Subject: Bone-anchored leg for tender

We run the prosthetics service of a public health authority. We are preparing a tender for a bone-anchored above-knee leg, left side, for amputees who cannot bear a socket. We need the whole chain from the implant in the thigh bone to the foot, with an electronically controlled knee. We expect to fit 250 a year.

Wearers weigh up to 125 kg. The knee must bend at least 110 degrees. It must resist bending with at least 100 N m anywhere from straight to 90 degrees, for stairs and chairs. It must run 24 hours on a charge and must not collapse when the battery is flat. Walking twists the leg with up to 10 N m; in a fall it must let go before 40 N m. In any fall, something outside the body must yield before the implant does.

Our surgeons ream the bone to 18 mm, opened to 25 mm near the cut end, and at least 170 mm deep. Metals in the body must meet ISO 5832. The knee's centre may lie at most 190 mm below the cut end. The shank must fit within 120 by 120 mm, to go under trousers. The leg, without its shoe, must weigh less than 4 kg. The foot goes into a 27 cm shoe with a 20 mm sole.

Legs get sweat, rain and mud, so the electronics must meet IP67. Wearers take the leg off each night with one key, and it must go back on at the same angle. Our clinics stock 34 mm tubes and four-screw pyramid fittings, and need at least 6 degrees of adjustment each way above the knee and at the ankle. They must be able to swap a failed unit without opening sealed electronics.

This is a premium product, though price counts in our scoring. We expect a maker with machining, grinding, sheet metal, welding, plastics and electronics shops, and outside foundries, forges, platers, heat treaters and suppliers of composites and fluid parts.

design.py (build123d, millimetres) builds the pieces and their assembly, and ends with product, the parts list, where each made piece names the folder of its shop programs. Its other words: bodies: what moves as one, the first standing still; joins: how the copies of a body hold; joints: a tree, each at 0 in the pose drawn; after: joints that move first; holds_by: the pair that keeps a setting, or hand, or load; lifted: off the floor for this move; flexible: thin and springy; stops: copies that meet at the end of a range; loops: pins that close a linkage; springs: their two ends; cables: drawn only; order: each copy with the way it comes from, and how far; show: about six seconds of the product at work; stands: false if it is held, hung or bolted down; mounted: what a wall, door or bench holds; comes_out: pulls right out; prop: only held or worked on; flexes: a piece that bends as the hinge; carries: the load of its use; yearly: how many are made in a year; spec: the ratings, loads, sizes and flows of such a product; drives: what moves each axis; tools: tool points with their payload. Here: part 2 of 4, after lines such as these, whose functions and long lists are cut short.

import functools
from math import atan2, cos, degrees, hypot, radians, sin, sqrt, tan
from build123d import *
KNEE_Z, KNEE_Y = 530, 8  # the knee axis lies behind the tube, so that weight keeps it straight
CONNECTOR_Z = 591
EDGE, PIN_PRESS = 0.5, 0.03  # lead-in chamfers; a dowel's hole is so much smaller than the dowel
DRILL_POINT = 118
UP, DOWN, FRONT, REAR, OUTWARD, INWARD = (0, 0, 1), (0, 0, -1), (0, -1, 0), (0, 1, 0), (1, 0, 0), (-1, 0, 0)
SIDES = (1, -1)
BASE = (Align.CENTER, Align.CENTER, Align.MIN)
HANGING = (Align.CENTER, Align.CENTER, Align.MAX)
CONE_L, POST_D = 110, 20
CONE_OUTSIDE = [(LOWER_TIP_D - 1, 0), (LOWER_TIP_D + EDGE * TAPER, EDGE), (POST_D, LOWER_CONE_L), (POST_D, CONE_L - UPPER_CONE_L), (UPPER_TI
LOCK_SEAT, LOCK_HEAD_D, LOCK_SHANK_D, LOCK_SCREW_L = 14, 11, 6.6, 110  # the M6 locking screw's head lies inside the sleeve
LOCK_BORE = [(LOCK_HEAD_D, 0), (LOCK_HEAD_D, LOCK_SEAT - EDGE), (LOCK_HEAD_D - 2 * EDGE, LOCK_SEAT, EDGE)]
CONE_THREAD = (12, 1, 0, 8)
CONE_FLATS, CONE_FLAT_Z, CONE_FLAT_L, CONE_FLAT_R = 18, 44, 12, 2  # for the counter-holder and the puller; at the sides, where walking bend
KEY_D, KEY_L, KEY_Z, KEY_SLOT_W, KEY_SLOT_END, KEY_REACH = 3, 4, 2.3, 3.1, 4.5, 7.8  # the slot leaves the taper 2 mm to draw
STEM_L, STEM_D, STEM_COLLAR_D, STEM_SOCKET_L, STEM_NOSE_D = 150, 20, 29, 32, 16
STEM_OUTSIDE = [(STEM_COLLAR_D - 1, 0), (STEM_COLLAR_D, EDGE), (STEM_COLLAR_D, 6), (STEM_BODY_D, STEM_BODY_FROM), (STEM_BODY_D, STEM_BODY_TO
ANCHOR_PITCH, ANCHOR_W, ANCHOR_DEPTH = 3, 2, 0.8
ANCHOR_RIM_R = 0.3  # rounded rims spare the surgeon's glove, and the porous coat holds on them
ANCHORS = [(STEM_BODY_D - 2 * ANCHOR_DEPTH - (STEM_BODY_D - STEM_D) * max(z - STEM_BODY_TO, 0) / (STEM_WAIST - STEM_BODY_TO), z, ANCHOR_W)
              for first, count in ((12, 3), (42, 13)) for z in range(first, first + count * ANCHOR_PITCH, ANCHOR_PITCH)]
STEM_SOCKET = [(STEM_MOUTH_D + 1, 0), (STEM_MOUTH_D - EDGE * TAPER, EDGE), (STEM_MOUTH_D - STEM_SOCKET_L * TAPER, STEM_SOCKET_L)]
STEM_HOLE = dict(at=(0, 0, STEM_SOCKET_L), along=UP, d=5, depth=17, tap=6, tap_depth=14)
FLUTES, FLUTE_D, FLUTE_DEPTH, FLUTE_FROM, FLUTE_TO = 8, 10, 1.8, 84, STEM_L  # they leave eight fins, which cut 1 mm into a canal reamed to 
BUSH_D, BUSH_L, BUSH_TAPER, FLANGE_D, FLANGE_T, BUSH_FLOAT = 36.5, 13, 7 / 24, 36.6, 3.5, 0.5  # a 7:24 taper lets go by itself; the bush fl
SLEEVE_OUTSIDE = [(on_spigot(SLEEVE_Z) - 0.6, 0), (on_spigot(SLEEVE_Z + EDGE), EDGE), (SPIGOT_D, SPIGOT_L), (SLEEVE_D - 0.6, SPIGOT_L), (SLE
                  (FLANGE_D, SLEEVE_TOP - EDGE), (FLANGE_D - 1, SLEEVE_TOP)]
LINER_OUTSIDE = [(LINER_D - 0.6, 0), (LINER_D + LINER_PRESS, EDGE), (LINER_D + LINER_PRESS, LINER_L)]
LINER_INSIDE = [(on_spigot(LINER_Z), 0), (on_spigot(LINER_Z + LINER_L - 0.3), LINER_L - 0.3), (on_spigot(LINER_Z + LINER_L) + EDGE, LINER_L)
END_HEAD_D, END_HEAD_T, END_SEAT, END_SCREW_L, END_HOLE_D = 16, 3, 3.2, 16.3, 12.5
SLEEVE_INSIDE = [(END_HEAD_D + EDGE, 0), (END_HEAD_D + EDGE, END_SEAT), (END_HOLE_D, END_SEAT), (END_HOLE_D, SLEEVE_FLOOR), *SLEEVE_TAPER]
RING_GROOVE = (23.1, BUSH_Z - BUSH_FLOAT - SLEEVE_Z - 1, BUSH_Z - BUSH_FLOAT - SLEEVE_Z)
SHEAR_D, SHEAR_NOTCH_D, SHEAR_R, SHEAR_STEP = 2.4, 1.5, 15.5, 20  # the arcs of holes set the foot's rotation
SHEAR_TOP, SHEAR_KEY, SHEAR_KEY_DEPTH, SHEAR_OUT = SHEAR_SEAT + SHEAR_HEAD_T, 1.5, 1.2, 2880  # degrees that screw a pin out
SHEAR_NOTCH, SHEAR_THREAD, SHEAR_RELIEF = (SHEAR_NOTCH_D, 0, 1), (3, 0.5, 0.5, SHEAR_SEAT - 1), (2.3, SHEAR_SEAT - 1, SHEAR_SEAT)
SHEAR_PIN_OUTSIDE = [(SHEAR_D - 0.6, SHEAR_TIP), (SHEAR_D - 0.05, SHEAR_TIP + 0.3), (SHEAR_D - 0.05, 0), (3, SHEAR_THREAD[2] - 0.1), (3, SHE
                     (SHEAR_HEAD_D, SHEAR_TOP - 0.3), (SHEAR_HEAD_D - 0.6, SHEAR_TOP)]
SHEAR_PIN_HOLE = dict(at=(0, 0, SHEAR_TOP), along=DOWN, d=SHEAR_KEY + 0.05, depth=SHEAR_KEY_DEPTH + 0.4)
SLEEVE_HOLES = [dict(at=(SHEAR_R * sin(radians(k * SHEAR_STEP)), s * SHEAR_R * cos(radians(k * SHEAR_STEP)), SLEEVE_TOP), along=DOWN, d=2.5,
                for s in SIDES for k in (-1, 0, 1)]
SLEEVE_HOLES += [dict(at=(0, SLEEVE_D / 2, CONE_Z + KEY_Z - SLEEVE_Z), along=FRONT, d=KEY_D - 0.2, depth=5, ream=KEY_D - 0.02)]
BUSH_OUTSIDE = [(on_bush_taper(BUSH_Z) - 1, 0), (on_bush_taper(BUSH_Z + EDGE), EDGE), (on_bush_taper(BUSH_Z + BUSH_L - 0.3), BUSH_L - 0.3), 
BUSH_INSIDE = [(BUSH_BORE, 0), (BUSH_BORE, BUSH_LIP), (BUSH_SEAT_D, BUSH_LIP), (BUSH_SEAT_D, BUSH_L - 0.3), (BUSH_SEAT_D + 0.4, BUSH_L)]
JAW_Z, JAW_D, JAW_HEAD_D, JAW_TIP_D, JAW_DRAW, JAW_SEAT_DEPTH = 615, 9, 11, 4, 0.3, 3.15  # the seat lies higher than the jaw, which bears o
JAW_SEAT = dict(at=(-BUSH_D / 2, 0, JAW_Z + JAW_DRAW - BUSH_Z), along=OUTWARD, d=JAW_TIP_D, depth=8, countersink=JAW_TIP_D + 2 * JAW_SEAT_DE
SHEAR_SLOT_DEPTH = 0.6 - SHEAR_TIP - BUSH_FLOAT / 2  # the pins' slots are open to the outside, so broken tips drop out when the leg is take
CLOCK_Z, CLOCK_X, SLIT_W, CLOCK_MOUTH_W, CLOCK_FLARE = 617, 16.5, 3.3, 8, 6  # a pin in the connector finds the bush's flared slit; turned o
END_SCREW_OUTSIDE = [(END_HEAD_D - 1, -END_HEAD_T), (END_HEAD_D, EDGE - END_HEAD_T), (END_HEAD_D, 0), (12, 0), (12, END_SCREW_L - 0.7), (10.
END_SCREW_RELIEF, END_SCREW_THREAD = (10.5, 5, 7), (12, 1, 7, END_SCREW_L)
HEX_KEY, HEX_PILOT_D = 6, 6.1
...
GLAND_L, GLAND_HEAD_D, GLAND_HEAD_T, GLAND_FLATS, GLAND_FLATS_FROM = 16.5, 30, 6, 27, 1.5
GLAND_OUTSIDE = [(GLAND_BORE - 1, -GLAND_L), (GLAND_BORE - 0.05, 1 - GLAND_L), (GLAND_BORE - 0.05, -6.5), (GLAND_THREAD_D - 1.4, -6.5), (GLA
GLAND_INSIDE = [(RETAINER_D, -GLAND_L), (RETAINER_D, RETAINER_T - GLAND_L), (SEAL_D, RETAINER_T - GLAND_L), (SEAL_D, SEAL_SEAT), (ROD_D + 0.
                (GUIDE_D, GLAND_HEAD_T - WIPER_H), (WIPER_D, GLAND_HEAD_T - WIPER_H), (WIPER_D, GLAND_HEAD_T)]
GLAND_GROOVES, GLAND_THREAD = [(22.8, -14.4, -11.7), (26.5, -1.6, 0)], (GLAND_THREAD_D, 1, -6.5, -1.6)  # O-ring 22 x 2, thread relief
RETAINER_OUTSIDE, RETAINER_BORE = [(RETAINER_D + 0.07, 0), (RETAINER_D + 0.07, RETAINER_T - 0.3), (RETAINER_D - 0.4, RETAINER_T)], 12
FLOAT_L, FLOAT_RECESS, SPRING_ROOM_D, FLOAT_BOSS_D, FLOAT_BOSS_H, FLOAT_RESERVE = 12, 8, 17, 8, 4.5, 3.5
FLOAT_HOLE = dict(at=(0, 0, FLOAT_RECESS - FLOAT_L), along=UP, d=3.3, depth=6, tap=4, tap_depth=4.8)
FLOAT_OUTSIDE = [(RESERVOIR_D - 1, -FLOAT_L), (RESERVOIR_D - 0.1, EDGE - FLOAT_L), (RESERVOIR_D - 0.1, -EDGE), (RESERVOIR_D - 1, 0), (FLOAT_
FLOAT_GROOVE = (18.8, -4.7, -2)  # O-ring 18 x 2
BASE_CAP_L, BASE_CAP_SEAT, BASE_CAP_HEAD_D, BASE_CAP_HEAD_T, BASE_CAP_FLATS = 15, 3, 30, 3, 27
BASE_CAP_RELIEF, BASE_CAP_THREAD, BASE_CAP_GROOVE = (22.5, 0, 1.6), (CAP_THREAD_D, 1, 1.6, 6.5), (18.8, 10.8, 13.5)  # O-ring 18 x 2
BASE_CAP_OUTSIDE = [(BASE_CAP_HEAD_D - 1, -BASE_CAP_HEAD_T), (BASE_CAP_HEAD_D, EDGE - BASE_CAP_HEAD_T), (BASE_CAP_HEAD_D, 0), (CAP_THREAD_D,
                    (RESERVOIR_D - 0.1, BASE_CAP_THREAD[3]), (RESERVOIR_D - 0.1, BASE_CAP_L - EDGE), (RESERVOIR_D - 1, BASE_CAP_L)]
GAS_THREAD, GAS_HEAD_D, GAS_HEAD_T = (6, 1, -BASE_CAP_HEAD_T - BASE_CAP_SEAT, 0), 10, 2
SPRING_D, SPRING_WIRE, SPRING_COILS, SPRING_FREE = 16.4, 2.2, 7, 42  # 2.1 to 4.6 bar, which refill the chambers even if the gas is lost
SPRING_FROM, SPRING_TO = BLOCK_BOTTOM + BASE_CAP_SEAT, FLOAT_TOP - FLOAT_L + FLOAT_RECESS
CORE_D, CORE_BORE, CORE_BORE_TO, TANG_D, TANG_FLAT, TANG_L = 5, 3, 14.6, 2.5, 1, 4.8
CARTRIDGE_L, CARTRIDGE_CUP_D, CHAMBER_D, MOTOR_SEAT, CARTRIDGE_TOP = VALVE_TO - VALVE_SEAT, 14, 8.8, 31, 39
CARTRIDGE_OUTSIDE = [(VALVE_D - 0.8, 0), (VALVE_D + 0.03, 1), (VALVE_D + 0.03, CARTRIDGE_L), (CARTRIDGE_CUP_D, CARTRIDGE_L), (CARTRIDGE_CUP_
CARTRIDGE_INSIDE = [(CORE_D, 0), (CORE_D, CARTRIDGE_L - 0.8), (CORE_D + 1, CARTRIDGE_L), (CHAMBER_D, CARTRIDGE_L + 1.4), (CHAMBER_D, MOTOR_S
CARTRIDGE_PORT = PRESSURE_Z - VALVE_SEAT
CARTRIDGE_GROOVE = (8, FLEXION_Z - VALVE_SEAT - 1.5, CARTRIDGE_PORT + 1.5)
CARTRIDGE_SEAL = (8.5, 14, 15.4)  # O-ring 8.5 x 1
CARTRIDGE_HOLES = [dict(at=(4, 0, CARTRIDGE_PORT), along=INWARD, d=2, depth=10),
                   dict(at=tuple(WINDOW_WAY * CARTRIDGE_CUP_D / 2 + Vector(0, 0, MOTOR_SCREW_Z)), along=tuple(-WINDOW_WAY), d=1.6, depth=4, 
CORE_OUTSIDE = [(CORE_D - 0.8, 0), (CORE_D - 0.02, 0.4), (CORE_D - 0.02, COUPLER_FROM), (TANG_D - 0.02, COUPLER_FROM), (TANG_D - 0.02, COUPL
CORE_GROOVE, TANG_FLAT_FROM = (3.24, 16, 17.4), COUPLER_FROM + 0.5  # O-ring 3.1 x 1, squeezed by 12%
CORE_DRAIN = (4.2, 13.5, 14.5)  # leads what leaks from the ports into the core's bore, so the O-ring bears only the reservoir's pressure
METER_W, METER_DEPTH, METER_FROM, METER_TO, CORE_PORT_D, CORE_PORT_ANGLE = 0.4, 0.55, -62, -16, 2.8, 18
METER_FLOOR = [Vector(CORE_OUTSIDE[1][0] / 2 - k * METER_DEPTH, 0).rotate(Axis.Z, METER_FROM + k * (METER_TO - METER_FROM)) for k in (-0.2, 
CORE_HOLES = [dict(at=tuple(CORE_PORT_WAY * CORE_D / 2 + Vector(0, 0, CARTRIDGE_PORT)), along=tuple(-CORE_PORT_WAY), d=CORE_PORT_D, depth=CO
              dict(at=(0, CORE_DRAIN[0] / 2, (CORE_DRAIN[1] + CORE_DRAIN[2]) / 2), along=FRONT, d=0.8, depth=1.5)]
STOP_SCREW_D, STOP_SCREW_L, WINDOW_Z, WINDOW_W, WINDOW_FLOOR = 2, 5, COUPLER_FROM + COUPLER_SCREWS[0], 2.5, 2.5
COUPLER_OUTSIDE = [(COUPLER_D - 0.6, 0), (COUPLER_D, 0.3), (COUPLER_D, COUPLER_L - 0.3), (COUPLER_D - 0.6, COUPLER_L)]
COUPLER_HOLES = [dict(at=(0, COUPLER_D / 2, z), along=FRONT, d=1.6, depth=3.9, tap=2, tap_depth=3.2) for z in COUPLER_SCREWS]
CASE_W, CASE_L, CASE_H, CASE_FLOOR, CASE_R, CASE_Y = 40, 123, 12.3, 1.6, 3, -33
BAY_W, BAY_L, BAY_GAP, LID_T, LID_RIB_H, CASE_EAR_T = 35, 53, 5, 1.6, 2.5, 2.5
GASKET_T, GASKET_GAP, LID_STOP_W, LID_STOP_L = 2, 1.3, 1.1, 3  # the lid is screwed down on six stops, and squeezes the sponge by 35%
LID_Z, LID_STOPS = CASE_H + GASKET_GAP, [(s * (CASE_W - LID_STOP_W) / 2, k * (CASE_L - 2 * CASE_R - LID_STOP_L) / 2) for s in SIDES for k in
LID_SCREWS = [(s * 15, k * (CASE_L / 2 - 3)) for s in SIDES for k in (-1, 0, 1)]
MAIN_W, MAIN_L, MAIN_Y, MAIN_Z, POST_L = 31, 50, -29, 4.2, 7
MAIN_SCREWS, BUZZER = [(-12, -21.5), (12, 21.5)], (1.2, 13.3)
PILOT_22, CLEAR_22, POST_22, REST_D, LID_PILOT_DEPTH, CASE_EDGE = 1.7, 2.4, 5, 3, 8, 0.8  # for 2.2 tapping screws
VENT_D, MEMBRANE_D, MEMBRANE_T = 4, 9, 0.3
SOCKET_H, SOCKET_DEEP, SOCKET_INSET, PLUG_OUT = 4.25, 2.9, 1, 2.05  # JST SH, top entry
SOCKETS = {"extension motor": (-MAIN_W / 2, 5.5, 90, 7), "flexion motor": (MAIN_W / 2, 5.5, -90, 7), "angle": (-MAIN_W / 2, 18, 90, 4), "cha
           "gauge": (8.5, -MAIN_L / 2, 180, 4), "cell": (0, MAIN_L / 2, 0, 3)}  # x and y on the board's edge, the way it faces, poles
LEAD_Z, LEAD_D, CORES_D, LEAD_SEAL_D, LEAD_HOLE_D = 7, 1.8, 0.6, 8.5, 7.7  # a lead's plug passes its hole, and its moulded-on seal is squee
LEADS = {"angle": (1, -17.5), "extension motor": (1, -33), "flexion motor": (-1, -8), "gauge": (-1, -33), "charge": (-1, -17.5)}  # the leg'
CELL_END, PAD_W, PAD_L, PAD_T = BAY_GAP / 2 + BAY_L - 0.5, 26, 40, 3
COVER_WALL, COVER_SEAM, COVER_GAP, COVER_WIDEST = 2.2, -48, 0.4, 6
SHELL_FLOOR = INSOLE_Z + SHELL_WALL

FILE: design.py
# Both springs are leaves of a bought carbon foot, graded for the wearer. That weight on the toe pads bends the forefoot spring by 11 degrees and 20 mm, with 340 MPa;
# on the heel it gives 7 mm, with less than 400 MPa in the heel spring. The laminate bears 1000.
HEEL_T, HEEL_FROM, HEEL_TO, HEEL_W, HEEL_FRONT_W, HEEL_R, HEEL_FRONT_R = 6, -92, 50, 36, 48, 16, 6
HEEL_TOP = SHELL_FLOOR + HEEL_T
HEEL_BOLT_X, HEEL_BOLT_Y, HEEL_BOLT_HOLE = 12, -78, 6.6
HEEL_HOLES = [dict(at=(s * HEEL_BOLT_X, HEEL_BOLT_Y, 0), along=UP, d=HEEL_BOLT_HOLE, depth=HEEL_T + 2, countersink=13.5) for s in SIDES]
LEAF_T, LEAF_ROOT_T, LEAF_R, LEAF_Y, LEAF_TOP, LEAF_TOE_Y = 6.5, 9, 60, 14, 129, -184
LEAF_TOP_W, LEAF_W, LEAF_TOE_W = 36, 48, 46
LEAF_TAPER, LEAF_TAPER_Y = 2, -90  # the toes thin out by this angle
LEAF_BEND_Y, LEAF_BEND_Z = LEAF_Y - LEAF_R, HEEL_TOP + LEAF_T + LEAF_R  # the centre of its inner quarter circle; the outer one's lies further back, so the leaf thickens toward its root
LEAF_BACK_Y = LEAF_BEND_Y + LEAF_ROOT_T - LEAF_T
FOOT_BOLT_X, FOOT_BOLT_Z, FOOT_BOLT_HOLE, FOOT_WASHER_T = 8.5, 119, 9, 1.6
ADAPTER_HOLES = [dict(at=(s * FOOT_BOLT_X, LEAF_Y, FOOT_BOLT_Z), along=FRONT, d=6.8, depth=22, tap=8, tap_depth=19) for s in SIDES]
TOE_R, TOE_SLIT_W, TOE_SLIT_L, TOE_HOLE_D = 19, 8, 74, 11
TOE_PAD_X, TOE_PAD_Y, TOE_PAD_W, TOE_PAD_L, TOE_PAD_R = 14, -140, 18, 32, 5
WEDGE_FROM, WEDGE_TO, WEDGE_W = -23, 2, 36
# along the foot, inner side, outer side, bottom, top
SHELL_ROWS = [(62, -6, 6, 30, 52), (60, -15, 15, 22, 90), (54, -24, 24, 17, 118), (42, -30.5, 30.5, 15, 134), (20, -33.5, 33.5, 15, 138), (-10, -34.5, 35, 15, 136), (-35, -35, 37, 15, 122), (-55, -36, 39, 15, 98),
              (-80, -38, 42, 15, 76), (-110, -41, 45, 15, 61), (-140, -44, 45, 15, 52), (-170, -42, 38, 17, 47), (-190, -37, 24, 22, 44), (-200, -28, 6, 27, 41), (-203, -19, -6, 32, 38)]
SHELL_RIM, SHELL_RIM_SLOPE, SHELL_MOUTH_W, SHELL_MOUTH_L, SHELL_MOUTH_Y = 88, 7, 50, 96, 5
SANDAL_ROWS = [(68.5, -8, 8, 18, 56), (66, -19, 19, 3, 98), (59, -29, 29, -7, 126), (45, -35.5, 35.5, -12, 141), (20, -38.5, 38.5, -14, 145), (-10, -39.5, 40.5, -14, 143), (-35, -40, 43, -14, 129), (-55, -41, 45, -14, 106),
               (-80, -43, 48, -14, 84), (-110, -46, 50, -14, 69), (-140, -49, 50.5, -14, 60), (-170, -49, 48, -12, 56), (-195, -45, 39, -4, 53), (-214, -35, 23, 8, 48), (-222, -20, 4, 23, 42), (-224, -12, -4, 31, 38)]
SANDAL_WALL, SANDAL_STRAP, SANDAL_LACE, SANDAL_MIDDLE, SANDAL_WELT = 3.5, 1.8, 3.6, 3, 24
SANDAL_COLLAR = [(80, 70), (40, 70), (8, 64), (-22, 60), (-40, 72), (-54, 96), (-56, 160), (80, 160)]
SANDAL_WINDOWS = [(14, 42, 34, 16, 0), (-66, 54, 36, 9, 72), (-108, 48, 34, 10, 78), (-142, 45, 28, 10, 80), (-168, 42, 22, 8, 70)]  # along the foot, height, length, width, slant
SANDAL_STRAPS, SANDAL_STRAP_W, SANDAL_TONGUE_W = (-48, -87, -125, -155), 17, 44
SANDAL_TOE_CAP, SANDAL_TOE_CAP_W = -178, 60
SANDAL_LOOPS = [(-72, 44, 26), (-102, 44, 28), (-131, 38, 24), (-155, 34, 18)]  # the elastic lace: along the foot, across, along


# ================================================================ sketch and feature helpers
def half_section(rows):
    """A turned outline, closed along its axis."""
    points = [(row[0] / 2, row[1]) for row in rows]
    with BuildSketch(Plane.XZ) as section:
        with BuildLine():
            Polyline(points[-1], (0, points[-1][1]), (0, points[0][1]), points[0])
            for a, b, row in zip(points, points[1:], rows[1:]):
                RadiusArc(a, b, -row[2]) if len(row) > 2 else Line(a, b)
        make_face()
    return section.sketch


def groove_section(root, z0, z1, rim=60):
    """A groove between two diameters."""
    with BuildSketch(Plane.XZ) as section:
        with Locations(((root + rim) / 4, (z0 + z1) / 2)):
            Rectangle(abs(rim - root) / 2, z1 - z0)
    return section.sketch


def round_groove(root, z, width):
    with BuildSketch(Plane.XZ) as section:
        with Locations((root / 2, z)):
            SlotOverall(5 * width, width, align=(Align.MIN, Align.CENTER))
    return section.sketch


def drill(*holes):
    """Drills, taps, reams and countersinks the piece that is being built."""
    for hole in holes:
        d, depth, tap = hole.get("ream", hole["d"]), hole["depth"], hole.get("tap")
        mouth = tap or d
        rows = [(hole["countersink"], -1), (hole["countersink"], 0), (mouth, (hole["countersink"] - mouth) / 2)] if "countersink" in hole else [(mouth, -1)]
        rows += [(tap, hole["tap_depth"]), (d, hole["tap_depth"])] if tap else []
        rows += [(d, depth), (0.02, depth + d / 2 / tan(radians(DRILL_POINT / 2)))]
        plane = Plane(hole["at"], z_dir=hole["along"])
        revolve(plane.location * half_section(rows), Axis(plane.origin, plane.z_dir), mode=Mode.SUBTRACT)


def hex_socket(flats, top, depth):
    with BuildSketch(Plane.XY.offset(top)) as socket:
        RegularPolygon(flats / 2, 6, major_radius=False)
    extrude(socket.sketch, -depth, mode=Mode.SUBTRACT)


def lead_in(d, *mouths, size=EDGE):
    """Chamfers a bore at each mouth, a plane whose z points out of it."""
    with Locations(*mouths):
        Cone(d / 2, d / 2 + size, size, align=HANGING, mode=Mode.SUBTRACT)


def both_sides(x, y=0, z=0):
    return [Plane((s * x, y, z), z_dir=(s, 0, 0)) for s in SIDES]


def stud_pin_holes(y, z, half):
    """For a pyramid's cross pin and key pin, in a piece of that half width."""
    return [dict(at=(half, y, z - STUD_PIN_DROP), along=INWARD, d=STUD_PIN_D, depth=2 * half + 2, countersink=STUD_PIN_D + 2 * EDGE),
            dict(at=(half, y, z - STUD_KEY_DROP), along=INWARD, d=KEY_D - 0.2, depth=half - STUD_KEY_REACH + 3, ream=KEY_D - 0.02)]


def stud_hole(y, z, half):
    """A pyramid's seat, with the holes for its pins."""
    with Locations((0, y, z)):
        Cylinder(STUD_D / 2, STUD_HOLE_DEPTH, align=HANGING, mode=Mode.SUBTRACT)
    lead_in(STUD_D, Plane((0, y, z)), size=STUD_MOUTH)
    drill(*stud_pin_holes(y, z, half))


def corners(sketch, *points):
    return [min(sketch.vertices(), key=lambda v: hypot(v.X - x, v.Y - y)) for x, y in points]


def flowing(rows, count):
    """Rows at even steps, on curves that pass through the given ones and never overshoot them."""
    steps = [hypot(b[0] - a[0], max(abs(v - u) for u, v in zip(a[1:], b[1:]))) for a, b in zip(rows, rows[1:])]
    rates = [[(v - u) / h for u, v in zip(a, b)] for a, b, h in zip(rows, rows[1:], steps)]
    slopes = [rates[0], *([2 * p * q / (p + q) if p * q > 0 else 0 for p, q in zip(a, b)] for a, b in zip(rates, rates[1:])), rates[-1]]
    out = []
    for i in range(count):
        s, k = i * sum(steps) / (count - 1), 0
        while k < len(steps) - 1 and s > steps[k]:
            s, k = s - steps[k], k + 1
        t, h = s / steps[k], steps[k]
        out.append([(1 + 2 * t) * (1 - t) ** 2 * a + t * (1 - t) ** 2 * h * p + t * t * (3 - 2 * t) * b + t * t * (t - 1) * h * q for a, b, p, q in zip(rows[k], rows[k + 1], slopes[k], slopes[k + 1])])
    return out


def stretch(rows, k, column):
    """How much more than its thickness a sloping wall takes up across the loft."""
    a, b = rows[max(k - 1, 0)], rows[min(k + 1, len(rows) - 1)]
    return min(hypot(1, (b[column] - a[column]) / (b[0] - a[0])), 2.5)


def quarter(start, corner, end, full):
    """A quarter of an oval; full is 0.55 for an ellipse and 1 for nearly square."""
    start, corner, end = Vector(start), Vector(corner), Vector(end)
    return Edge.make_bezier(start, start + (corner - start) * full, end + (corner - end) * full, end)


# ================================================================ implant, release and connector
def make_stem():
    with BuildPart() as stem:
        revolve(half_section(STEM_OUTSIDE), Axis.Z)
        revolve(half_section(STEM_SOCKET), Axis.Z, mode=Mode.SUBTRACT)
        drill(STEM_HOLE)
        for anchor in ANCHORS:
            revolve(round_groove(*anchor), Axis.Z, mode=Mode.SUBTRACT)
        circles = stem.edges().filter_by(GeomType.CIRCLE).filter_by(Plane.XY)
        rims = [edge for root, z, width in ANCHORS for edge in circles if abs(edge.arc_center.Z - z) <= width / 2 and 2 * edge.radius > root + ANCHOR_DEPTH]
        fillet(rims, ANCHOR_RIM_R)
        with BuildPart(mode=Mode.PRIVATE) as flute:
            revolve(half_section([(0.02, FLUTE_FROM - FLUTE_D / 2), (FLUTE_D, FLUTE_FROM, FLUTE_D / 2), (FLUTE_D, FLUTE_TO), (0.02, FLUTE_TO + FLUTE_D / 2, FLUTE_D / 2)]), Axis.Z)
        with PolarLocations(STEM_D / 2 + FLUTE_D / 2 - FLUTE_DEPTH, FLUTES, 180 / FLUTES):
            add(flute.part, mode=Mode.SUBTRACT)
    return stem.part


def key_slot():
    with BuildSketch(Plane.XZ) as slot:
        SlotCenterPoint((0, -1), (0, KEY_SLOT_END), KEY_SLOT_W)
    return slot.sketch


def make_double_cone():
    with BuildPart() as cone:
        revolve(half_section(CONE_OUTSIDE), Axis.Z)
        Cylinder(LOCK_SHANK_D / 2, CONE_L, align=BASE, mode=Mode.SUBTRACT)
        revolve(half_section(LOCK_BORE), Axis.Z, mode=Mode.SUBTRACT)
        Cylinder(CONE_THREAD[0] / 2, CONE_THREAD[3], align=BASE, mode=Mode.SUBTRACT)
        with BuildSketch(Plane.XZ):
            with Locations(*[(s * (CONE_FLATS + POST_D) / 2, CONE_FLAT_Z) for s in SIDES]):
                RectangleRounded(POST_D, CONE_FLAT_L, CONE_FLAT_R)
        extrude(amount=POST_D, both=True, mode=Mode.SUBTRACT)
        extrude(Pos(0, KEY_REACH - 0.3, 0) * key_slot(), POST_D, dir=REAR, mode=Mode.SUBTRACT)
    return cone.part


def make_taper_sleeve():
    with BuildPart() as sleeve:
        revolve(half_section(SLEEVE_OUTSIDE), Axis.Z)
        revolve(half_section(SLEEVE_INSIDE), Axis.Z, mode=Mode.SUBTRACT)
        revolve(groove_section(*RING_GROOVE), Axis.Z, mode=Mode.SUBTRACT)
        drill(*SLEEVE_HOLES)
    return sleeve.part


def bush_slit():
    """Seen from the outer side."""
    with BuildSketch(Plane.YZ) as slit:
        half = [(CLOCK_MOUTH_W / 2, -2), (CLOCK_MOUTH_W / 2, 0), (SLIT_W / 2, CLOCK_FLARE), (SLIT_W / 2, BUSH_L + 3)]
        Polygon(*half, *[(-y, z) for y, z in reversed(half)], align=None)
    return slit.sketch


def pin_slot(side):
    with BuildSketch(Plane.XY.offset(BUSH_L)) as slot:
        SlotCenterPoint((0, side * BUSH_D / 2), (0, side * SHEAR_R), SHEAR_D)
    return slot.sketch


def make_safety_bush():
    with BuildPart() as bush:
        revolve(half_section(BUSH_OUTSIDE), Axis.Z)
        revolve(half_section(BUSH_INSIDE), Axis.Z, mode=Mode.SUBTRACT)
        extrude(bush_slit(), BUSH_D, dir=OUTWARD, mode=Mode.SUBTRACT)
        for s in SIDES:
            extrude(pin_slot(s), SHEAR_SLOT_DEPTH, dir=DOWN, mode=Mode.SUBTRACT)
        drill(JAW_SEAT)
    return bush.part


def make_lower_liner():
    with BuildPart() as liner:
        revolve(half_section(LINER_OUTSIDE), Axis.Z)
        revolve(half_section(LINER_INSIDE), Axis.Z, mode=Mode.SUBTRACT)
    return liner.part


def make_shear_pin():
    with BuildPart() as pin:
        revolve(half_section(SHEAR_PIN_OUTSIDE), Axis.Z)
        revolve(round_groove(*SHEAR_NOTCH), Axis.Z, mode=Mode.SUBTRACT)
        revolve(groove_section(*SHEAR_RELIEF), Axis.Z, mode=Mode.SUBTRACT)
        drill(SHEAR_PIN_HOLE)
        hex_socket(SHEAR_KEY, SHEAR_TOP, SHEAR_KEY_DEPTH)
    return pin.part


def make_end_screw():
    with BuildPart() as screw:
        revolve(half_section(END_SCREW_OUTSIDE), Axis.Z)
        revolve(groove_section(*END_SCREW_RELIEF), Axis.Z, mode=Mode.SUBTRACT)
        drill(END_SCREW_HOLE)
        hex_socket(HEX_KEY, SOCKET_DEPTH - END_HEAD_T, SOCKET_DEPTH)
    return screw.part


def clamp_outline():
    with BuildSketch() as outline:
        Circle(CLAMP_D / 2)
        Rectangle(JAW_BOSS_X, JAW_BOSS_W, align=(Align.MAX, Align.CENTER))
        fillet(corners(outline, *[(-CLAMP_D / 2, s * JAW_BOSS_W / 2) for s in SIDES]), JAW_BOSS_R)
        fillet(outline.vertices().group_by(Axis.X)[0], 2)
    return outline.sketch


def make_connector_body():
    with BuildPart() as body:
        revolve(half_section(CONNECTOR_OUTSIDE), Axis.Z)
        extrude(Pos(0, 0, CLAMP_FROM) * clamp_outline(), CLAMP_TO - CLAMP_FROM)
        revolve(half_section(CONNECTOR_INSIDE), Axis.Z, mode=Mode.SUBTRACT)
        with Locations(Plane((-JAW_BOSS_X, 0, JAW_Z - CONNECTOR_Z), z_dir=OUTWARD)):
            Cylinder(JAW_THREAD[0] / 2, JAW_THREAD[3], align=BASE, mode=Mode.SUBTRACT)
            Cylinder(JAW_HEAD_D / 2, JAW_ROOM, align=BASE, mode=Mode.SUBTRACT)
            Cylinder(JAW_D / 2, JAW_BOSS_X, align=BASE, mode=Mode.SUBTRACT)
        with Locations(*[(x, y, -PILOT_L) for x, y in PLATE_SCREWS]):  # M5, with flat floors
            Cylinder(2.5, PLATE_TAP_DEPTH, align=BASE, mode=Mode.SUBTRACT)
            Cylinder(2.1, PLATE_HOLE_DEPTH, align=BASE, mode=Mode.SUBTRACT)
        with Locations((0, 0, SUMP_FLOOR)):
            Cylinder(SUMP_D / 2, LINER_FLOOR, align=BASE, mode=Mode.SUBTRACT)
        drill(CLOCK_HOLE, *CONNECTOR_DRAINS)
        with Locations(*[(0, s * NECK_FLATS, 0) for s in SIDES]):
            Box(CLAMP_D, NECK_FLATS, NECK_FLATS_TO, align=BASE, mode=Mode.SUBTRACT)
        with Locations(*[Rot(0, 0, s * SPOT_ANGLE) * Plane((0, -CLAMP_D / 2, JAW_Z - CONNECTOR_Z), z_dir=FRONT).location for s in SIDES]):
            Cylinder(SPOT_D / 2, SPOT_DEPTH, align=HANGING, mode=Mode.SUBTRACT)
    return body.part


def make_clamp_jaw():
    with BuildPart() as jaw:
        revolve(half_section(JAW_OUTSIDE), Axis.Z)
    return jaw.part


def make_clamp_screw():
    with BuildPart() as screw:
        revolve(half_section(CLAMP_SCREW_OUTSIDE), Axis.Z)
        revolve(groove_section(*CLAMP_SCREW_RELIEF), Axis.Z, mode=Mode.SUBTRACT)
        drill(dict(at=(0, 0, CLAMP_SCREW_L), along=DOWN, d=HEX_PILOT_D, depth=SOCKET_PILOT_DEPTH))
        hex_socket(HEX_KEY, CLAMP_SCREW_L, SOCKET_DEPTH)
    return screw.part


def make_connector_plate():
    with BuildPart() as plate:
        revolve(half_section(PLATE_OUTSIDE), Axis.Z)
        for rows in (PLATE_INSIDE, PLATE_RECESS):
            revolve(half_section(rows), Axis.Z, mode=Mode.SUBTRACT)
        drill(*PLATE_HOLES)
    return plate.part


def cavity_outline():
    with BuildSketch() as outline:
        RectangleRounded(CAVITY_W, CAVITY_W, CAVITY_R)
    return outline.sketch


def make_receiver():
    with BuildPart() as receiver:
        revolve(half_section(RECEIVER_OUTSIDE), Axis.Z)
        revolve(half_section(RECEIVER_INSIDE), Axis.Z, mode=Mode.SUBTRACT)
        extrude(cavity_outline(), RECEIVER_TOP - RECEIVER_ROOF, mode=Mode.SUBTRACT)
        drill(*RECEIVER_HOLES, *ROOF_HOLES)
    return receiver.part


def stud_keyway():
    """Seen from the outer side, on the keyway's floor."""
    with BuildSketch(Plane.YZ.offset(STUD_KEY_REACH - 0.3)) as keyway:
        SlotCenterPoint((0, STUD_END), (0, PYRAMID_SEAT - STUD_KEY_DROP + 0.2), KEY_SLOT_W)
    return keyway.sketch


def make_pyramid():
    with BuildPart() as pyramid:
        revolve(half_section(PYRAMID_OUTSIDE), Axis.Z)
        extrude(stud_keyway(), KEY_L, dir=OUTWARD, mode=Mode.SUBTRACT)
        drill(PYRAMID_HOLE)
        with BuildPart(mode=Mode.PRIVATE) as flank:
            with BuildSketch(Plane.XZ):
                with Locations(Location((PYRAMID_FOOT_W / 2, PYRAMID_FOOT), -PYRAMID_LEAN)):
                    RectangleRounded(DOME_R, DOME_R, PYRAMID_FILLET, align=(Align.MIN, Align.MIN))
            extrude(amount=DOME_R, both=True)
        with PolarLocations(0, 4):
            add(flank.part, mode=Mode.SUBTRACT)
    return pyramid.part

# ================================================================ knee
def head_outline():
    """Seen from the outer side: x runs to the rear, y up."""
    with BuildSketch() as outline:
        Circle(HUB_R)
        Polygon((HEAD_NOSE, HEAD_CHIN), (0, HEAD_CHIN), (LEVER_Y, LEVER_Z), (LEVER_Y, HEAD_TOP), (HEAD_NOSE, HEAD_TOP), align=None)
        with Locations((LEVER_Y / 2, LEVER_Z / 2)):
            SlotCenterToCenter(LEVER, 2 * LOBE_R, LEVER_ANGLE)
        fillet(corners(outline, (HEAD_NOSE, HEAD_TOP)), HEAD_NOSE_R)
        fillet(corners(outline, (-HUB_R, HEAD_CHIN), (HUB_R, 0), (LEVER / 2, HEAD_TOP)), HEAD_FILLET)
    return outline.sketch


def fork_floor():
    with BuildSketch(Plane.XZ.offset(-FORK_FLOOR)) as floor:
        with Locations((0, FORK_STEP)):
            RectangleRounded(FORK_W, FORK_STEP + HUB_R + FORK_W, FORK_STEP_R, align=(Align.CENTER, Align.MAX))
    return floor.sketch


def make_knee_head():
    with BuildPart() as head:
        extrude(Plane.YZ * head_outline(), HEAD_W / 2, both=True)
        with Locations((0, FORK_WEB, 0)):
            Box(FORK_W, 2 * LEVER, 4 * LEVER, align=(Align.CENTER, Align.MIN, Align.CENTER), mode=Mode.SUBTRACT)
        extrude(fork_floor(), LEVER, dir=REAR, mode=Mode.SUBTRACT)
        with Locations(*both_sides(HEAD_W / 2)):
            CounterBoreHole(SHAFT_D / 2, WASHER_D / 2, WASHER_SUNK)
        with Locations(Plane((0, LEVER_Y, LEVER_Z), z_dir=OUTWARD)):
            Hole(ROD_PIN_D / 2)
        lead_in(SHAFT_D, *both_sides(HEAD_W / 2 - WASHER_SUNK))
        lead_in(ROD_PIN_D, *both_sides(HEAD_W / 2, LEVER_Y, LEVER_Z))
        stud_hole(-KNEE_Y, HEAD_TOP, HEAD_W / 2)
        drill(*HEAD_HOLES)
    return head.part


def make_knee_shaft():
    with BuildPart() as shaft:
        revolve(half_section(SHAFT_OUTSIDE), Axis.Z)
        Hole(SHAFT_BORE / 2)
        with Locations((SHAFT_FLAT, 0, SHAFT_FLAT_X)):
            Box(SHAFT_D, SHAFT_D, SHAFT_FLAT_W, align=(Align.MIN, Align.CENTER, Align.CENTER), mode=Mode.SUBTRACT)
    return shaft.part


def make_rod_pin():
    with BuildPart() as pin:
        revolve(half_section(ROD_PIN_OUTSIDE), Axis.Z)
        with Locations((ROD_PIN_FLAT, 0, SHAFT_FLAT_X)):
            Box(ROD_PIN_D, ROD_PIN_D, SHAFT_FLAT_W, align=(Align.MIN, Align.CENTER, Align.CENTER), mode=Mode.SUBTRACT)
    return pin.part


def make_thrust_washer():
    with BuildPart() as washer:
        revolve(half_section(WASHER_OUTSIDE), Axis.Z)
        Hole(WASHER_BORE / 2)
    return washer.part


def make_magnet_cup():
    with BuildPart() as cup:
        revolve(half_section(CUP_OUTSIDE), Axis.Z)
        Cylinder(MAGNET_SEAT_D / 2, MAGNET_T, align=HANGING, mode=Mode.SUBTRACT)
    return cup.part


def make_pivot_cap():
    with BuildPart() as cap:
        Cylinder(CAP_D / 2, CAP_T, align=BASE)
        chamfer(cap.edges().sort_by(Axis.Z)[-1], 0.8)
        Cylinder(ANGLE_BOARD_D / 2 + 0.3, CAP_T - CAP_ROOF, align=BASE, mode=Mode.SUBTRACT)
        with Locations(Rot(0, 0, -CAP_NOTCH_ANGLE)):  # the lead is potted in this notch
            Box(3, CAP_D, CAP_T - CAP_ROOF - 0.7, align=(Align.CENTER, Align.MAX, Align.MIN), mode=Mode.SUBTRACT)
        with Locations(*[(0, s * CAP_SCREW_R, CAP_T) for s in SIDES]):
            CounterSinkHole(1.2, 2.24, counter_sink_angle=90)
    return cap.part


def make_bumper():
    with BuildPart() as bumper:
        Cylinder(BUMPER_D / 2, BUMPER_T, align=BASE)
    return bumper.part


def frame_section(z, half, front, corner, rear):
    with BuildSketch(Plane.XY.offset(z)) as section:
        Polygon((-half, front), (half, front), (half, rear), (-half, rear), align=None)
        fillet(section.vertices().group_by(Axis.Y)[0], corner)
    return section.sketch


@functools.cache
def frame_body(wall=0):
    """The frame's outside, or with a wall the room in it; both run out to the rear."""
    rows = flowing(FRAME_ROWS, 14)
    sections = [frame_section(z, half - wall * stretch(rows, k, 1), front + wall * stretch(rows, k, 2), corner - wall * stretch(rows, k, 1), 40 + wall) for k, (z, half, front, corner) in enumerate(rows[:-1])]
    upper = frame_section(FRAME_ROWS[-1][0], FRAME_HALF - wall, FRAME_FRONT + wall, FRAME_CORNER - wall, 40 + wall)
    with BuildPart() as body:
        loft([*sections, upper])
        extrude(upper, FRAME_TOP + 5 + wall - FRAME_ROWS[-1][0], dir=UP)
    return body.part


def frame_side_view():
    with BuildSketch(Plane.YZ) as view:
        with BuildLine():
            Polyline(FRAME_BACK_EDGE[-1], (-60, FRAME_BOTTOM), (-60, FRAME_BROW), (FRAME_BROW_Y - 16, FRAME_BROW), (FRAME_BROW_Y, FRAME_TOP), (KNEE_Y, FRAME_TOP))
            boss = CenterArc((KNEE_Y, 0), BOSS_R, 90, -110)
            Spline(boss @ 1, *FRAME_BACK_EDGE)
        make_face()
    return view.sketch


def drawn_forward(y, z, r):
    """A boss seen from the side, run forward into the front wall so that the wax die's core draws."""
    with BuildSketch(Plane.YZ) as view:
        SlotCenterPoint((y - 30, z), (y, z), 2 * r)
    return view.sketch


@functools.cache
def frame_room():
    """What the wax die's core forms: the inside, less its cheeks, ledge and bosses."""
    with BuildPart() as room:
        add(frame_body(FRAME_WALL))
        split(bisect_by=Plane.XY.offset(COLLAR_TOP))
        for y, z, r, x in [(KNEE_Y, 0, BOSS_R + 1, CHEEK_X - CHEEK_STOCK), (STOP_PIN.Y, STOP_PIN.Z, STOP_BOSS_R, CHEEK_X - CHEEK_STOCK), (0, TRUNNION_Z, TRUNNION_BOSS_R, TRUNNION_CHEEK_X - CHEEK_STOCK)]:
            for s in SIDES:
                extrude(Pos(s * x, 0, 0) * drawn_forward(y, z, r), FRAME_HALF, dir=(s, 0, 0), mode=Mode.SUBTRACT)
        with BuildSketch(Plane.XZ):
            Polygon((FRAME_HALF, COLLAR_TOP), (FRAME_HALF, HAUNCH[0][1] + 14), *HAUNCH, align=None)
            mirror(about=Plane.YZ)
        extrude(amount=50, both=True, mode=Mode.SUBTRACT)
        with Locations((0, LEDGE_Y, LEDGE_TOP)):
            Box(2 * FRAME_HALF, 50, LEDGE_T, align=(Align.CENTER, Align.MAX, Align.MAX), mode=Mode.SUBTRACT)
        with Locations(*[Plane((0, CASE_SEAT_Y, CASE_MID + s * CASE_EAR), z_dir=FRONT) for s in SIDES]):
            Cylinder(CASE_BOSS_D / 2, 20, align=BASE, mode=Mode.SUBTRACT)
    return room.part


@functools.cache
def frame_blank():
    """The casting's outside, not yet hollow."""
    with BuildPart() as blank:
        add(frame_body())
        extrude(frame_side_view(), 50, both=True, mode=Mode.INTERSECT)
        with Locations((0, 0, FRAME_BOTTOM)):
            Cylinder(COLLAR_D / 2, COLLAR_TOP - FRAME_BOTTOM, align=BASE)
        with BuildSketch(Plane.XY.offset(FRAME_BOTTOM)) as lug:
            Polygon(*LUG_OUTLINE, *[(-x, y) for x, y in reversed(LUG_OUTLINE)], align=None)
            fillet(lug.vertices().sort_by(Axis.Y)[2:], LUG_R)
        extrude(amount=COLLAR_TOP - FRAME_BOTTOM)
        with BuildSketch(Plane.XZ):  # ears for the cover screws
            for x, z in COVER_SCREWS:
                with Locations((0, z)):
                    SlotCenterToCenter(2 * x, 2 * EAR_R)
            Rectangle(2 * FRAME_HALF - 2, 500, mode=Mode.SUBTRACT)
        extrude(amount=EAR_T / 2, both=True)
    return blank.part


def bumper_pockets():
    """A shallow seat centres each bumper; above it the pocket leaves room to bulge, and drains to the rear."""
    floor, spots = HEAD_CHIN - BUMPER_T, [(s * BUMPER_X, BUMPER_Y) for s in SIDES]
    with BuildPart() as pockets:
        with BuildSketch(Plane.XY.offset(floor)):
            with Locations(*spots):
                Circle(BUMPER_SEAT_D / 2)
        extrude(amount=BUMPER_SEAT_H)
        with BuildSketch(Plane.XY.offset(floor + BUMPER_SEAT_H)):
            with Locations(*spots):
                Circle(BUMPER_POCKET_D / 2)
                Rectangle(BUMPER_DRAIN_W, LEDGE_Y - BUMPER_Y, align=(Align.CENTER, Align.MIN))
        extrude(amount=80)
    return pockets.part


def cable_slot():
    with BuildSketch(Plane.YZ) as slot:
        with Locations((CABLE_SLOT_Y, CABLE_SLOT_Z)):
            SlotOverall(CABLE_SLOT_L, CABLE_SLOT_W, 90)
    return slot.sketch


def make_frame():  # cast in aluminium
    with BuildPart() as frame:
        add(frame_blank())
        add(frame_room(), mode=Mode.SUBTRACT)
        add(bumper_pockets(), mode=Mode.SUBTRACT)
        with Locations((0, 0, FRAME_BOTTOM)):
            Cylinder(COLLAR_HOLE / 2, COLLAR_TOP - FRAME_BOTTOM + 1, align=BASE, mode=Mode.SUBTRACT)
            Cylinder(COLLAR_BORE / 2, TUBE_TO - KNEE_Z - FRAME_BOTTOM, align=BASE, mode=Mode.SUBTRACT)
            Box(COLLAR_SLIT, LUG_REAR + 1, COLLAR_TOP - FRAME_BOTTOM + 1, align=(Align.CENTER, Align.MIN, Align.MIN), mode=Mode.SUBTRACT)
        lead_in(COLLAR_BORE, Plane((0, 0, FRAME_BOTTOM), z_dir=DOWN))
        for x, y, z, height in [(CHEEK_X, CHEEK_FROM, -9, 60), (TRUNNION_CHEEK_X, -TRUNNION_BOSS_R, TRUNNION_Z, 2 * TRUNNION_BOSS_R + 1)]:  # the cheeks' milled faces
            with Locations((0, y, z)):
                Box(2 * x, 50, height, align=(Align.CENTER, Align.MIN, Align.CENTER), mode=Mode.SUBTRACT)
        with Locations(Plane((0, KNEE_Y, 0), z_dir=OUTWARD)):
            Hole(BEARING_D / 2)
        lead_in(BEARING_D, *both_sides(FRAME_HALF, KNEE_Y))
        with Locations(Plane(STOP_PIN, z_dir=OUTWARD)):
            Hole((STOP_PIN_D - PIN_PRESS) / 2)
        lead_in(STOP_PIN_D - PIN_PRESS, *both_sides(FRAME_HALF, STOP_PIN.Y, STOP_PIN.Z))
        with Locations(*both_sides(TRUNNION_SEAT_X, 0, TRUNNION_Z)):
            Cylinder(TRUNNION_SPOT_D / 2, 5, align=BASE, mode=Mode.SUBTRACT)
            Cylinder(TRUNNION_THREAD[0] / 2, TRUNNION_SEAT_X, align=HANGING, mode=Mode.SUBTRACT)
        with Locations(Plane((0, LUG_Y, LUG_Z), z_dir=OUTWARD)):  # the M5 clamp screw
            Cylinder(2.75, LUG_X, align=BASE, mode=Mode.SUBTRACT)
            Cylinder(2.5, COLLAR_D / 2, align=HANGING, mode=Mode.SUBTRACT)
        with Locations(Plane((LUG_X, LUG_Y, LUG_Z), z_dir=OUTWARD)):
            Cylinder(LUG_SEAT_D / 2, COLLAR_D / 2 - LUG_X, align=BASE, mode=Mode.SUBTRACT)
        for x in (FRAME_HALF, CABLE_SLOT_DEPTH - FRAME_HALF):
            extrude(Pos(x, 0, 0) * cable_slot(), CABLE_SLOT_DEPTH, dir=INWARD, mode=Mode.SUBTRACT)
        drill(*FRAME_SIDE_HOLES, *FRAME_REAR_HOLES)
    return frame.part


def make_trunnion_pin():
    with BuildPart() as pin:
        revolve(half_section(TRUNNION_OUTSIDE), Axis.Z)
        revolve(groove_section(*TRUNNION_RELIEF), Axis.Z, mode=Mode.SUBTRACT)
        drill(dict(at=(0, 0, TRUNNION_HEAD_T), along=DOWN, d=HEX_PILOT_D, depth=SOCKET_PILOT_DEPTH))
        hex_socket(HEX_KEY, TRUNNION_HEAD_T, SOCKET_DEPTH)
    return pin.part


# ================================================================ damper
def barrel_outline():
    with BuildSketch() as outline:
        Circle(BARREL_R)
        Rectangle(RIB_W, RIB_REAR, align=(Align.CENTER, Align.MIN))
        fillet(corners(outline, *[(s * RIB_W / 2, BARREL_R) for s in SIDES]), RIB_FILLET)
        fillet(outline.vertices().group_by(Axis.Y)[-1], RIB_R)
    return outline.sketch


def valve_block_outline():
    with BuildSketch() as outline:
        Polygon((-BLOCK_HALF, BLOCK_FRONT), (BLOCK_HALF, BLOCK_FRONT), (BLOCK_HALF, BLOCK_REAR), (-BLOCK_HALF, BLOCK_REAR), align=None)
        fillet(outline.vertices().group_by(Axis.Y)[0], BLOCK_FRONT_R)
        fillet(outline.vertices().group_by(Axis.Y)[-1], BLOCK_REAR_R)
    return outline.sketch


def reservoir_outline():
    with BuildSketch() as outline:
        Circle(RESERVOIR_R)
        RectangleRounded(2 * PIVOT_X, PIVOT_W, PIVOT_R)
        fillet(corners(outline, *[(s * 12, k * PIVOT_W / 2) for s in SIDES for k in SIDES]), PIVOT_FILLET)
    return outline.sketch


def make_cylinder_block():
    with BuildPart() as block:
        extrude(Pos(0, 0, BLOCK_BOTTOM) * reservoir_outline(), VALVE_FROM - BLOCK_BOTTOM, dir=UP)
        extrude(Pos(0, 0, VALVE_FROM) * valve_block_outline(), VALVE_TO - VALVE_FROM, dir=UP)
        extrude(Pos(0, 0, VALVE_TO) * barrel_outline(), BLOCK_TOP - VALVE_TO, dir=UP)
        with Locations((0, 0, BLOCK_TOP)):  # cylinder, gland seat and thread
            for d, depth in [(GLAND_THREAD_D, GLAND_TAP_DEPTH), (GLAND_THREAD_D - 1, GLAND_HOLE_DEPTH), (GLAND_BORE, BLOCK_TOP - GLAND_BORE_FROM), (BORE_D, BLOCK_TOP - BORE_FLOOR)]:
                Cylinder(d / 2, depth, align=HANGING, mode=Mode.SUBTRACT)
        for d, z in [(GLAND_BORE, BLOCK_TOP - GLAND_HOLE_DEPTH), (BORE_D, GLAND_BORE_FROM)]:  # lead-ins for the seals
            with Locations((0, 0, z)):
                Cone(d / 2, d / 2 + SEAL_LEAD, SEAL_LEAD / tan(radians(30)), align=HANGING, mode=Mode.SUBTRACT)
        with Locations(*[(0, y, BORE_FLOOR) for y in (0, RELIEF_Y)]):  # the check valve that refills the lower chamber, and the relief valve
            Cylinder(CHECK_BORE / 2, BORE_FLOOR - CHECK_SEAT, align=HANGING, mode=Mode.SUBTRACT)
            Cylinder(CHECK_PORT_D / 2, BORE_FLOOR - RESERVOIR_TOP, align=HANGING, mode=Mode.SUBTRACT)
        with Locations((0, 0, BLOCK_BOTTOM)):  # reservoir
            for d, depth in [(CAP_THREAD_D, CAP_TAP_DEPTH), (CAP_THREAD_D - 1, CAP_HOLE_DEPTH), (RESERVOIR_D, RESERVOIR_TOP - BLOCK_BOTTOM)]:
                Cylinder(d / 2, depth, align=BASE, mode=Mode.SUBTRACT)
        with Locations(*[(s * VALVE_X, VALVE_Y, VALVE_TO) for s in SIDES]):
            Cylinder(VALVE_D / 2, VALVE_TO - VALVE_FLOOR, align=HANGING, mode=Mode.SUBTRACT)
        drill(RISER_HOLE, FILL_HOLE)
        with Locations((0, VALVE_Y, BLOCK_TOP)):  # the check valve that refills the upper chamber
            Cylinder(CHECK_BORE / 2, BLOCK_TOP - CHECK_SEAT, align=HANGING, mode=Mode.SUBTRACT)
        with Locations(*both_sides(PIVOT_X)):
            Cylinder(PIVOT_BORE / 2, PIVOT_DEPTH, align=HANGING, mode=Mode.SUBTRACT)
        lead_in(PIVOT_BORE, *both_sides(PIVOT_X))
        lead_in(VALVE_D, *[Plane((s * VALVE_X, VALVE_Y, VALVE_TO)) for s in SIDES])
        lead_in(RESERVOIR_D, Plane((0, 0, BLOCK_BOTTOM + CAP_HOLE_DEPTH), z_dir=DOWN))
        drill(RISER_PORT, *PLUG_SEATS, *OIL_WAYS, *HOOD_HOLES, THERMISTOR_HOLE)
    return block.part


def make_fill_plug():
    with BuildPart() as plug:
        revolve(half_section(FILL_OUTSIDE), Axis.Z)
        for groove in FILL_GROOVES:
            revolve(groove_section(*groove), Axis.Z, mode=Mode.SUBTRACT)
        drill(FILL_PILOT)
        hex_socket(FILL_KEY, FILL_HEAD_T, FILL_KEY_DEPTH)
    return plug.part


def make_piston_rod():
    with BuildPart() as rod:
        revolve(half_section(ROD_OUTSIDE), Axis.Z)
        for relief in ROD_RELIEFS:
            revolve(groove_section(*relief), Axis.Z, mode=Mode.SUBTRACT)
    return rod.part


def make_piston():
    with BuildPart() as piston:
        revolve(half_section(PISTON_OUTSIDE), Axis.Z)
        for groove in (PISTON_GROOVE, BAND_GROOVE):
            revolve(groove_section(*groove), Axis.Z, mode=Mode.SUBTRACT)
        Hole(PISTON_THREAD[0] / 2)
    return piston.part


def eye_outline():
    with BuildSketch() as outline:
        Circle(EYE_R)
        Rectangle(EYE_SHANK_W, EYE_SHANK, align=(Align.CENTER, Align.MAX))
        fillet(corners(outline, *[(s * EYE_SHANK_W / 2, -EYE_R) for s in SIDES]), EYE_FILLET)
    return outline.sketch


def make_rod_eye():
    with BuildPart() as eye:
        extrude(Plane.YZ * eye_outline(), EYE_W / 2, both=True)
        with Locations(Plane.YZ):
            Hole(EYE_BORE / 2)
        lead_in(EYE_BORE, *both_sides(EYE_W / 2))
        drill(EYE_HOLE)
    return eye.part


def make_gland():
    with BuildPart() as gland:
        revolve(half_section(GLAND_OUTSIDE), Axis.Z)
        revolve(half_section(GLAND_INSIDE), Axis.Z, mode=Mode.SUBTRACT)
        for groove in GLAND_GROOVES:
            revolve(groove_section(*groove), Axis.Z, mode=Mode.SUBTRACT)
        with Locations(*[(s * GLAND_FLATS, 0, GLAND_FLATS_FROM) for s in SIDES]):
            Box(GLAND_FLATS, GLAND_HEAD_D, GLAND_HEAD_T, align=BASE, mode=Mode.SUBTRACT)
    return gland.part


def make_seal_retainer():
    with BuildPart() as ring:
        revolve(half_section(RETAINER_OUTSIDE), Axis.Z)
        Hole(RETAINER_BORE / 2)
    return ring.part


def make_reservoir_piston():
    with BuildPart() as piston:
        revolve(half_section(FLOAT_OUTSIDE), Axis.Z)
        revolve(groove_section(*FLOAT_GROOVE), Axis.Z, mode=Mode.SUBTRACT)
        with Locations((0, 0, -FLOAT_L)):
            Cylinder(SPRING_ROOM_D / 2, FLOAT_RECESS, align=BASE, mode=Mode.SUBTRACT)
        drill(FLOAT_HOLE)
    return piston.part


def make_reservoir_spring():
    with BuildPart() as spring:
        Cylinder(SPRING_D / 2, SPRING_TO - SPRING_FROM, align=BASE)
        Hole(SPRING_D / 2 - SPRING_WIRE)
    return spring.part


def make_reservoir_cap():
    with BuildPart() as cap:
        revolve(half_section(BASE_CAP_OUTSIDE), Axis.Z)
        for groove in (BASE_CAP_RELIEF, BASE_CAP_GROOVE):
            revolve(groove_section(*groove), Axis.Z, mode=Mode.SUBTRACT)
        with Locations((0, 0, BASE_CAP_L)):
            CounterBoreHole(GAS_THREAD[0] / 2, SPRING_ROOM_D / 2, BASE_CAP_L - BASE_CAP_SEAT)
        with Locations(*[(0, s * BASE_CAP_FLATS, 0) for s in SIDES]):
            Box(BASE_CAP_HEAD_D, BASE_CAP_FLATS, BASE_CAP_HEAD_T, align=HANGING, mode=Mode.SUBTRACT)
    return cap.part


def make_valve_sleeve():
    with BuildPart() as sleeve:
        revolve(half_section(CARTRIDGE_OUTSIDE), Axis.Z)
        revolve(half_section(CARTRIDGE_INSIDE), Axis.Z, mode=Mode.SUBTRACT)
        for groove in (CARTRIDGE_GROOVE, CARTRIDGE_SEAL):
            revolve(groove_section(*groove), Axis.Z, mode=Mode.SUBTRACT)
        for way, aside in ((REAR, INWARD), (INWARD, REAR)):
            with BuildSketch(Plane(Vector(way) * WINDOW_FLOOR + Vector(0, 0, WINDOW_Z), x_dir=aside, z_dir=way)):
                with Locations(((CARTRIDGE_CUP_D - STOP_SCREW_D) / 2, 0)):
                    SlotOverall(CARTRIDGE_CUP_D, WINDOW_W)
            extrude(amount=CARTRIDGE_CUP_D, mode=Mode.SUBTRACT)
        drill(*CARTRIDGE_HOLES)
    return sleeve.part


def make_valve_core():  # open while its cross port faces the sleeve's ports, shut a quarter turn on; the oil leaves down its bore
    with BuildPart() as core:
        revolve(half_section(CORE_OUTSIDE), Axis.Z)
        for groove in (CORE_GROOVE, CORE_DRAIN):
            revolve(groove_section(*groove), Axis.Z, mode=Mode.SUBTRACT)
        drill(dict(at=(0, 0, 0), along=UP, d=CORE_BORE, depth=CORE_BORE_TO), *CORE_HOLES)
        with BuildPart(mode=Mode.PRIVATE) as slot:
            with BuildSketch(Plane.XY.offset(CARTRIDGE_PORT)):
                with BuildLine():
                    floor = ThreePointArc(*METER_FLOOR)
                    Polyline(floor @ 1, floor @ 1 + floor % 1 * CORE_D / 2, (CORE_D, 0), (CORE_D / 2, -CORE_D), floor @ 0)
                make_face()
            extrude(amount=METER_W / 2, both=True)
        with PolarLocations(0, 2):
            add(slot.part, mode=Mode.SUBTRACT)
        with Locations((0, TANG_FLAT + CORE_D / 2, TANG_FLAT_FROM)):
            Box(CORE_D, CORE_D, TANG_L, align=BASE, mode=Mode.SUBTRACT)
    return core.part


def make_coupler():
    with BuildPart() as coupler:
        revolve(half_section(COUPLER_OUTSIDE), Axis.Z)
        Hole(TANG_D / 2)
        drill(*COUPLER_HOLES)
    return coupler.part


def make_motor_hood():
    with BuildPart() as hood:
        with BuildSketch(Plane.XY.offset(VALVE_TO + 0.3)):
            with Locations((0, BLOCK_REAR - 20)):
                RectangleRounded(2 * (VALVE_X + HOOD_R), 40, HOOD_R)
        extrude(amount=HOOD_TOP - VALVE_TO - 0.3)
        fillet(hood.edges().group_by(Axis.Z)[-1], 3)
        with Locations((0, BLOCK_REAR, HOOD_SCREW_Z - 3.5)):  # the tab that screws to the block
            Box(2 * HOOD_SCREW_X + 7, HOOD_WALL, 13, align=(Align.CENTER, Align.MIN, Align.MIN))
        with BuildSketch(Plane.XY.offset(VALVE_TO)):
            with Locations((0, BLOCK_REAR - 20)):
                RectangleRounded(2 * (VALVE_X + HOOD_R - HOOD_WALL), 40 - 2 * HOOD_WALL, HOOD_R - HOOD_WALL)
        extrude(amount=HOOD_TOP - VALVE_TO - HOOD_WALL - 0.5, mode=Mode.SUBTRACT)
        with BuildSketch():
            offset(barrel_outline(), 0.2)
        extrude(amount=BLOCK_TOP, mode=Mode.SUBTRACT)
        split(bisect_by=Plane((0, HOOD_FRONT, 0), z_dir=REAR))
        with Locations(*[Plane((s * HOOD_SCREW_X, BLOCK_REAR, HOOD_SCREW_Z), z_dir=REAR) for s in SIDES]):
            Hole(1.45)
    return hood.part

# ================================================================ electronics
def case_outline():
    """The wall's top face, which the gasket covers."""
    with BuildSketch() as outline:
        RectangleRounded(CASE_W, CASE_L, CASE_R)
        with GridLocations(0, BAY_L + BAY_GAP, 1, 2):
            RectangleRounded(BAY_W, BAY_L, 0.5, mode=Mode.SUBTRACT)
        Rectangle(BAY_W - 11, 2 * BAY_GAP, mode=Mode.SUBTRACT)
    return outline.sketch


def socket_place(name):
    """The middle of a socket on the board's top face, in the case; its y points to the board's edge."""
    x, y, facing, _ = SOCKETS[name]
    return Pos(x, MAIN_Y + y, MAIN_Z + BOARD_T) * Rot(0, 0, facing) * Pos(0, -SOCKET_INSET - SOCKET_DEEP / 2, 0)


def lead_exit(name):
    """Where that socket's lead leaves the case; its z points out."""
    side, y = LEADS[name]
    return Plane((-side * CASE_W / 2, y, LEAD_Z), z_dir=(-side, 0, 0)).location


def make_electronics_case():
    with BuildPart() as case:
        with BuildSketch():
            RectangleRounded(CASE_W, CASE_L, CASE_R)
        extrude(amount=CASE_FLOOR)
        extrude(case_outline(), CASE_H)
        chamfer(case.faces().sort_by(Axis.Z)[0].edges(), CASE_EDGE)
        with Locations(*[(x, y, CASE_H) for x, y in LID_STOPS]):
            Box(LID_STOP_W, LID_STOP_L, GASKET_GAP, align=BASE)
        with BuildSketch(Plane.XY.offset(CASE_SEAT_Y - CASE_Y)):  # ears
            SlotCenterToCenter(2 * CASE_EAR, CASE_BOSS_D, 90)
            Rectangle(CASE_W, CASE_L - 1, mode=Mode.SUBTRACT)
            with GridLocations(0, 2 * CASE_EAR, 1, 2):
                Circle(1.7, mode=Mode.SUBTRACT)
        extrude(amount=CASE_EAR_T)
        with Locations(*[(x, MAIN_Y + y, MAIN_Z) for x, y in MAIN_SCREWS]):
            Cylinder(POST_22 / 2, POST_L, align=HANGING)
        with Locations(*[(-x, MAIN_Y + y) for x, y in MAIN_SCREWS]):  # rests under the board's other corners
            Cylinder(REST_D / 2, MAIN_Z, align=BASE)
        with Locations(*[(x, MAIN_Y + y, MAIN_Z) for x, y in MAIN_SCREWS]):
            Cylinder(PILOT_22 / 2, POST_L - 0.9, align=HANGING, mode=Mode.SUBTRACT)
        with Locations(*[(x, y, CASE_H) for x, y in LID_SCREWS]):
            Cylinder(PILOT_22 / 2, LID_PILOT_DEPTH, align=HANGING, mode=Mode.SUBTRACT)
        with Locations(*[lead_exit(name) for name in LEADS]):
            Cylinder(LEAD_HOLE_D / 2, (CASE_W - BAY_W) / 2, align=HANGING, mode=Mode.SUBTRACT)
    return case.part


def make_case_gasket():
    with BuildPart() as gasket:
        extrude(case_outline(), GASKET_T, dir=UP)
        with Locations(*LID_SCREWS):
            Hole(CLEAR_22 / 2)
        with Locations(*LID_STOPS):
            Box(LID_STOP_W + 0.3, LID_STOP_L + 0.6, GASKET_T, align=BASE, mode=Mode.SUBTRACT)
    return gasket.part


def make_case_lid():
    with BuildPart() as lid:
        with BuildSketch():
            RectangleRounded(CASE_W, CASE_L, CASE_R)
        extrude(amount=LID_T)
        with GridLocations((CASE_W + BAY_W) / 2, 0, 2, 1):  # ribs keep it flat between the screws
            Box((CASE_W - BAY_W) / 2, CASE_L - 2 * CASE_R, LID_T + LID_RIB_H, align=BASE)
        with Locations(*LID_SCREWS):
            Hole(CLEAR_22 / 2)
        with Locations((BUZZER[0], MAIN_Y + BUZZER[1])):
            Hole(VENT_D / 2)
    return lid.part


def pad_outline():
    with BuildSketch() as outline:
        RectangleRounded(PAD_W, PAD_L, CASE_R)
    return outline.sketch


def make_cell_pad():  # squeezed by a third, it holds the cell and leaves it room to swell
    with BuildPart() as pad:
        extrude(pad_outline(), PAD_T)
    return pad.part


def make_main_board():
    with BuildPart() as board:
        Box(MAIN_W, MAIN_L, BOARD_T, align=BASE)
        with Locations(*MAIN_SCREWS):
            Hole(CLEAR_22 / 2)
    return board.part


def make_angle_board():
    with BuildPart() as board:
        Cylinder(ANGLE_BOARD_D / 2, BOARD_T, align=BASE)
    return board.part


# ================================================================ covers
def cover_section(z, half, front, panel, crown, rear, full):
    """A crowned front panel between two creases, flanks, and a round calf."""
    edges = [Edge.make_three_point_arc((-panel, front + crown, z), (0, front, z), (panel, front + crown, z))]
    for s in SIDES:
        crease, widest = Vector(s * panel, front + crown, z), Vector(s * half, COVER_WIDEST, z)
        depth = widest.Y - crease.Y
        edges.append(Edge.make_bezier(crease, (s * (panel + 0.8 * (half - panel)), crease.Y + 0.3 * depth, z), (s * half, crease.Y + 0.45 * depth, z), widest))
        edges.append(quarter(widest, (s * half, rear, z), (0, rear, z), full))
    return Wire([edges[0], edges[1], edges[2], edges[4], edges[3]])
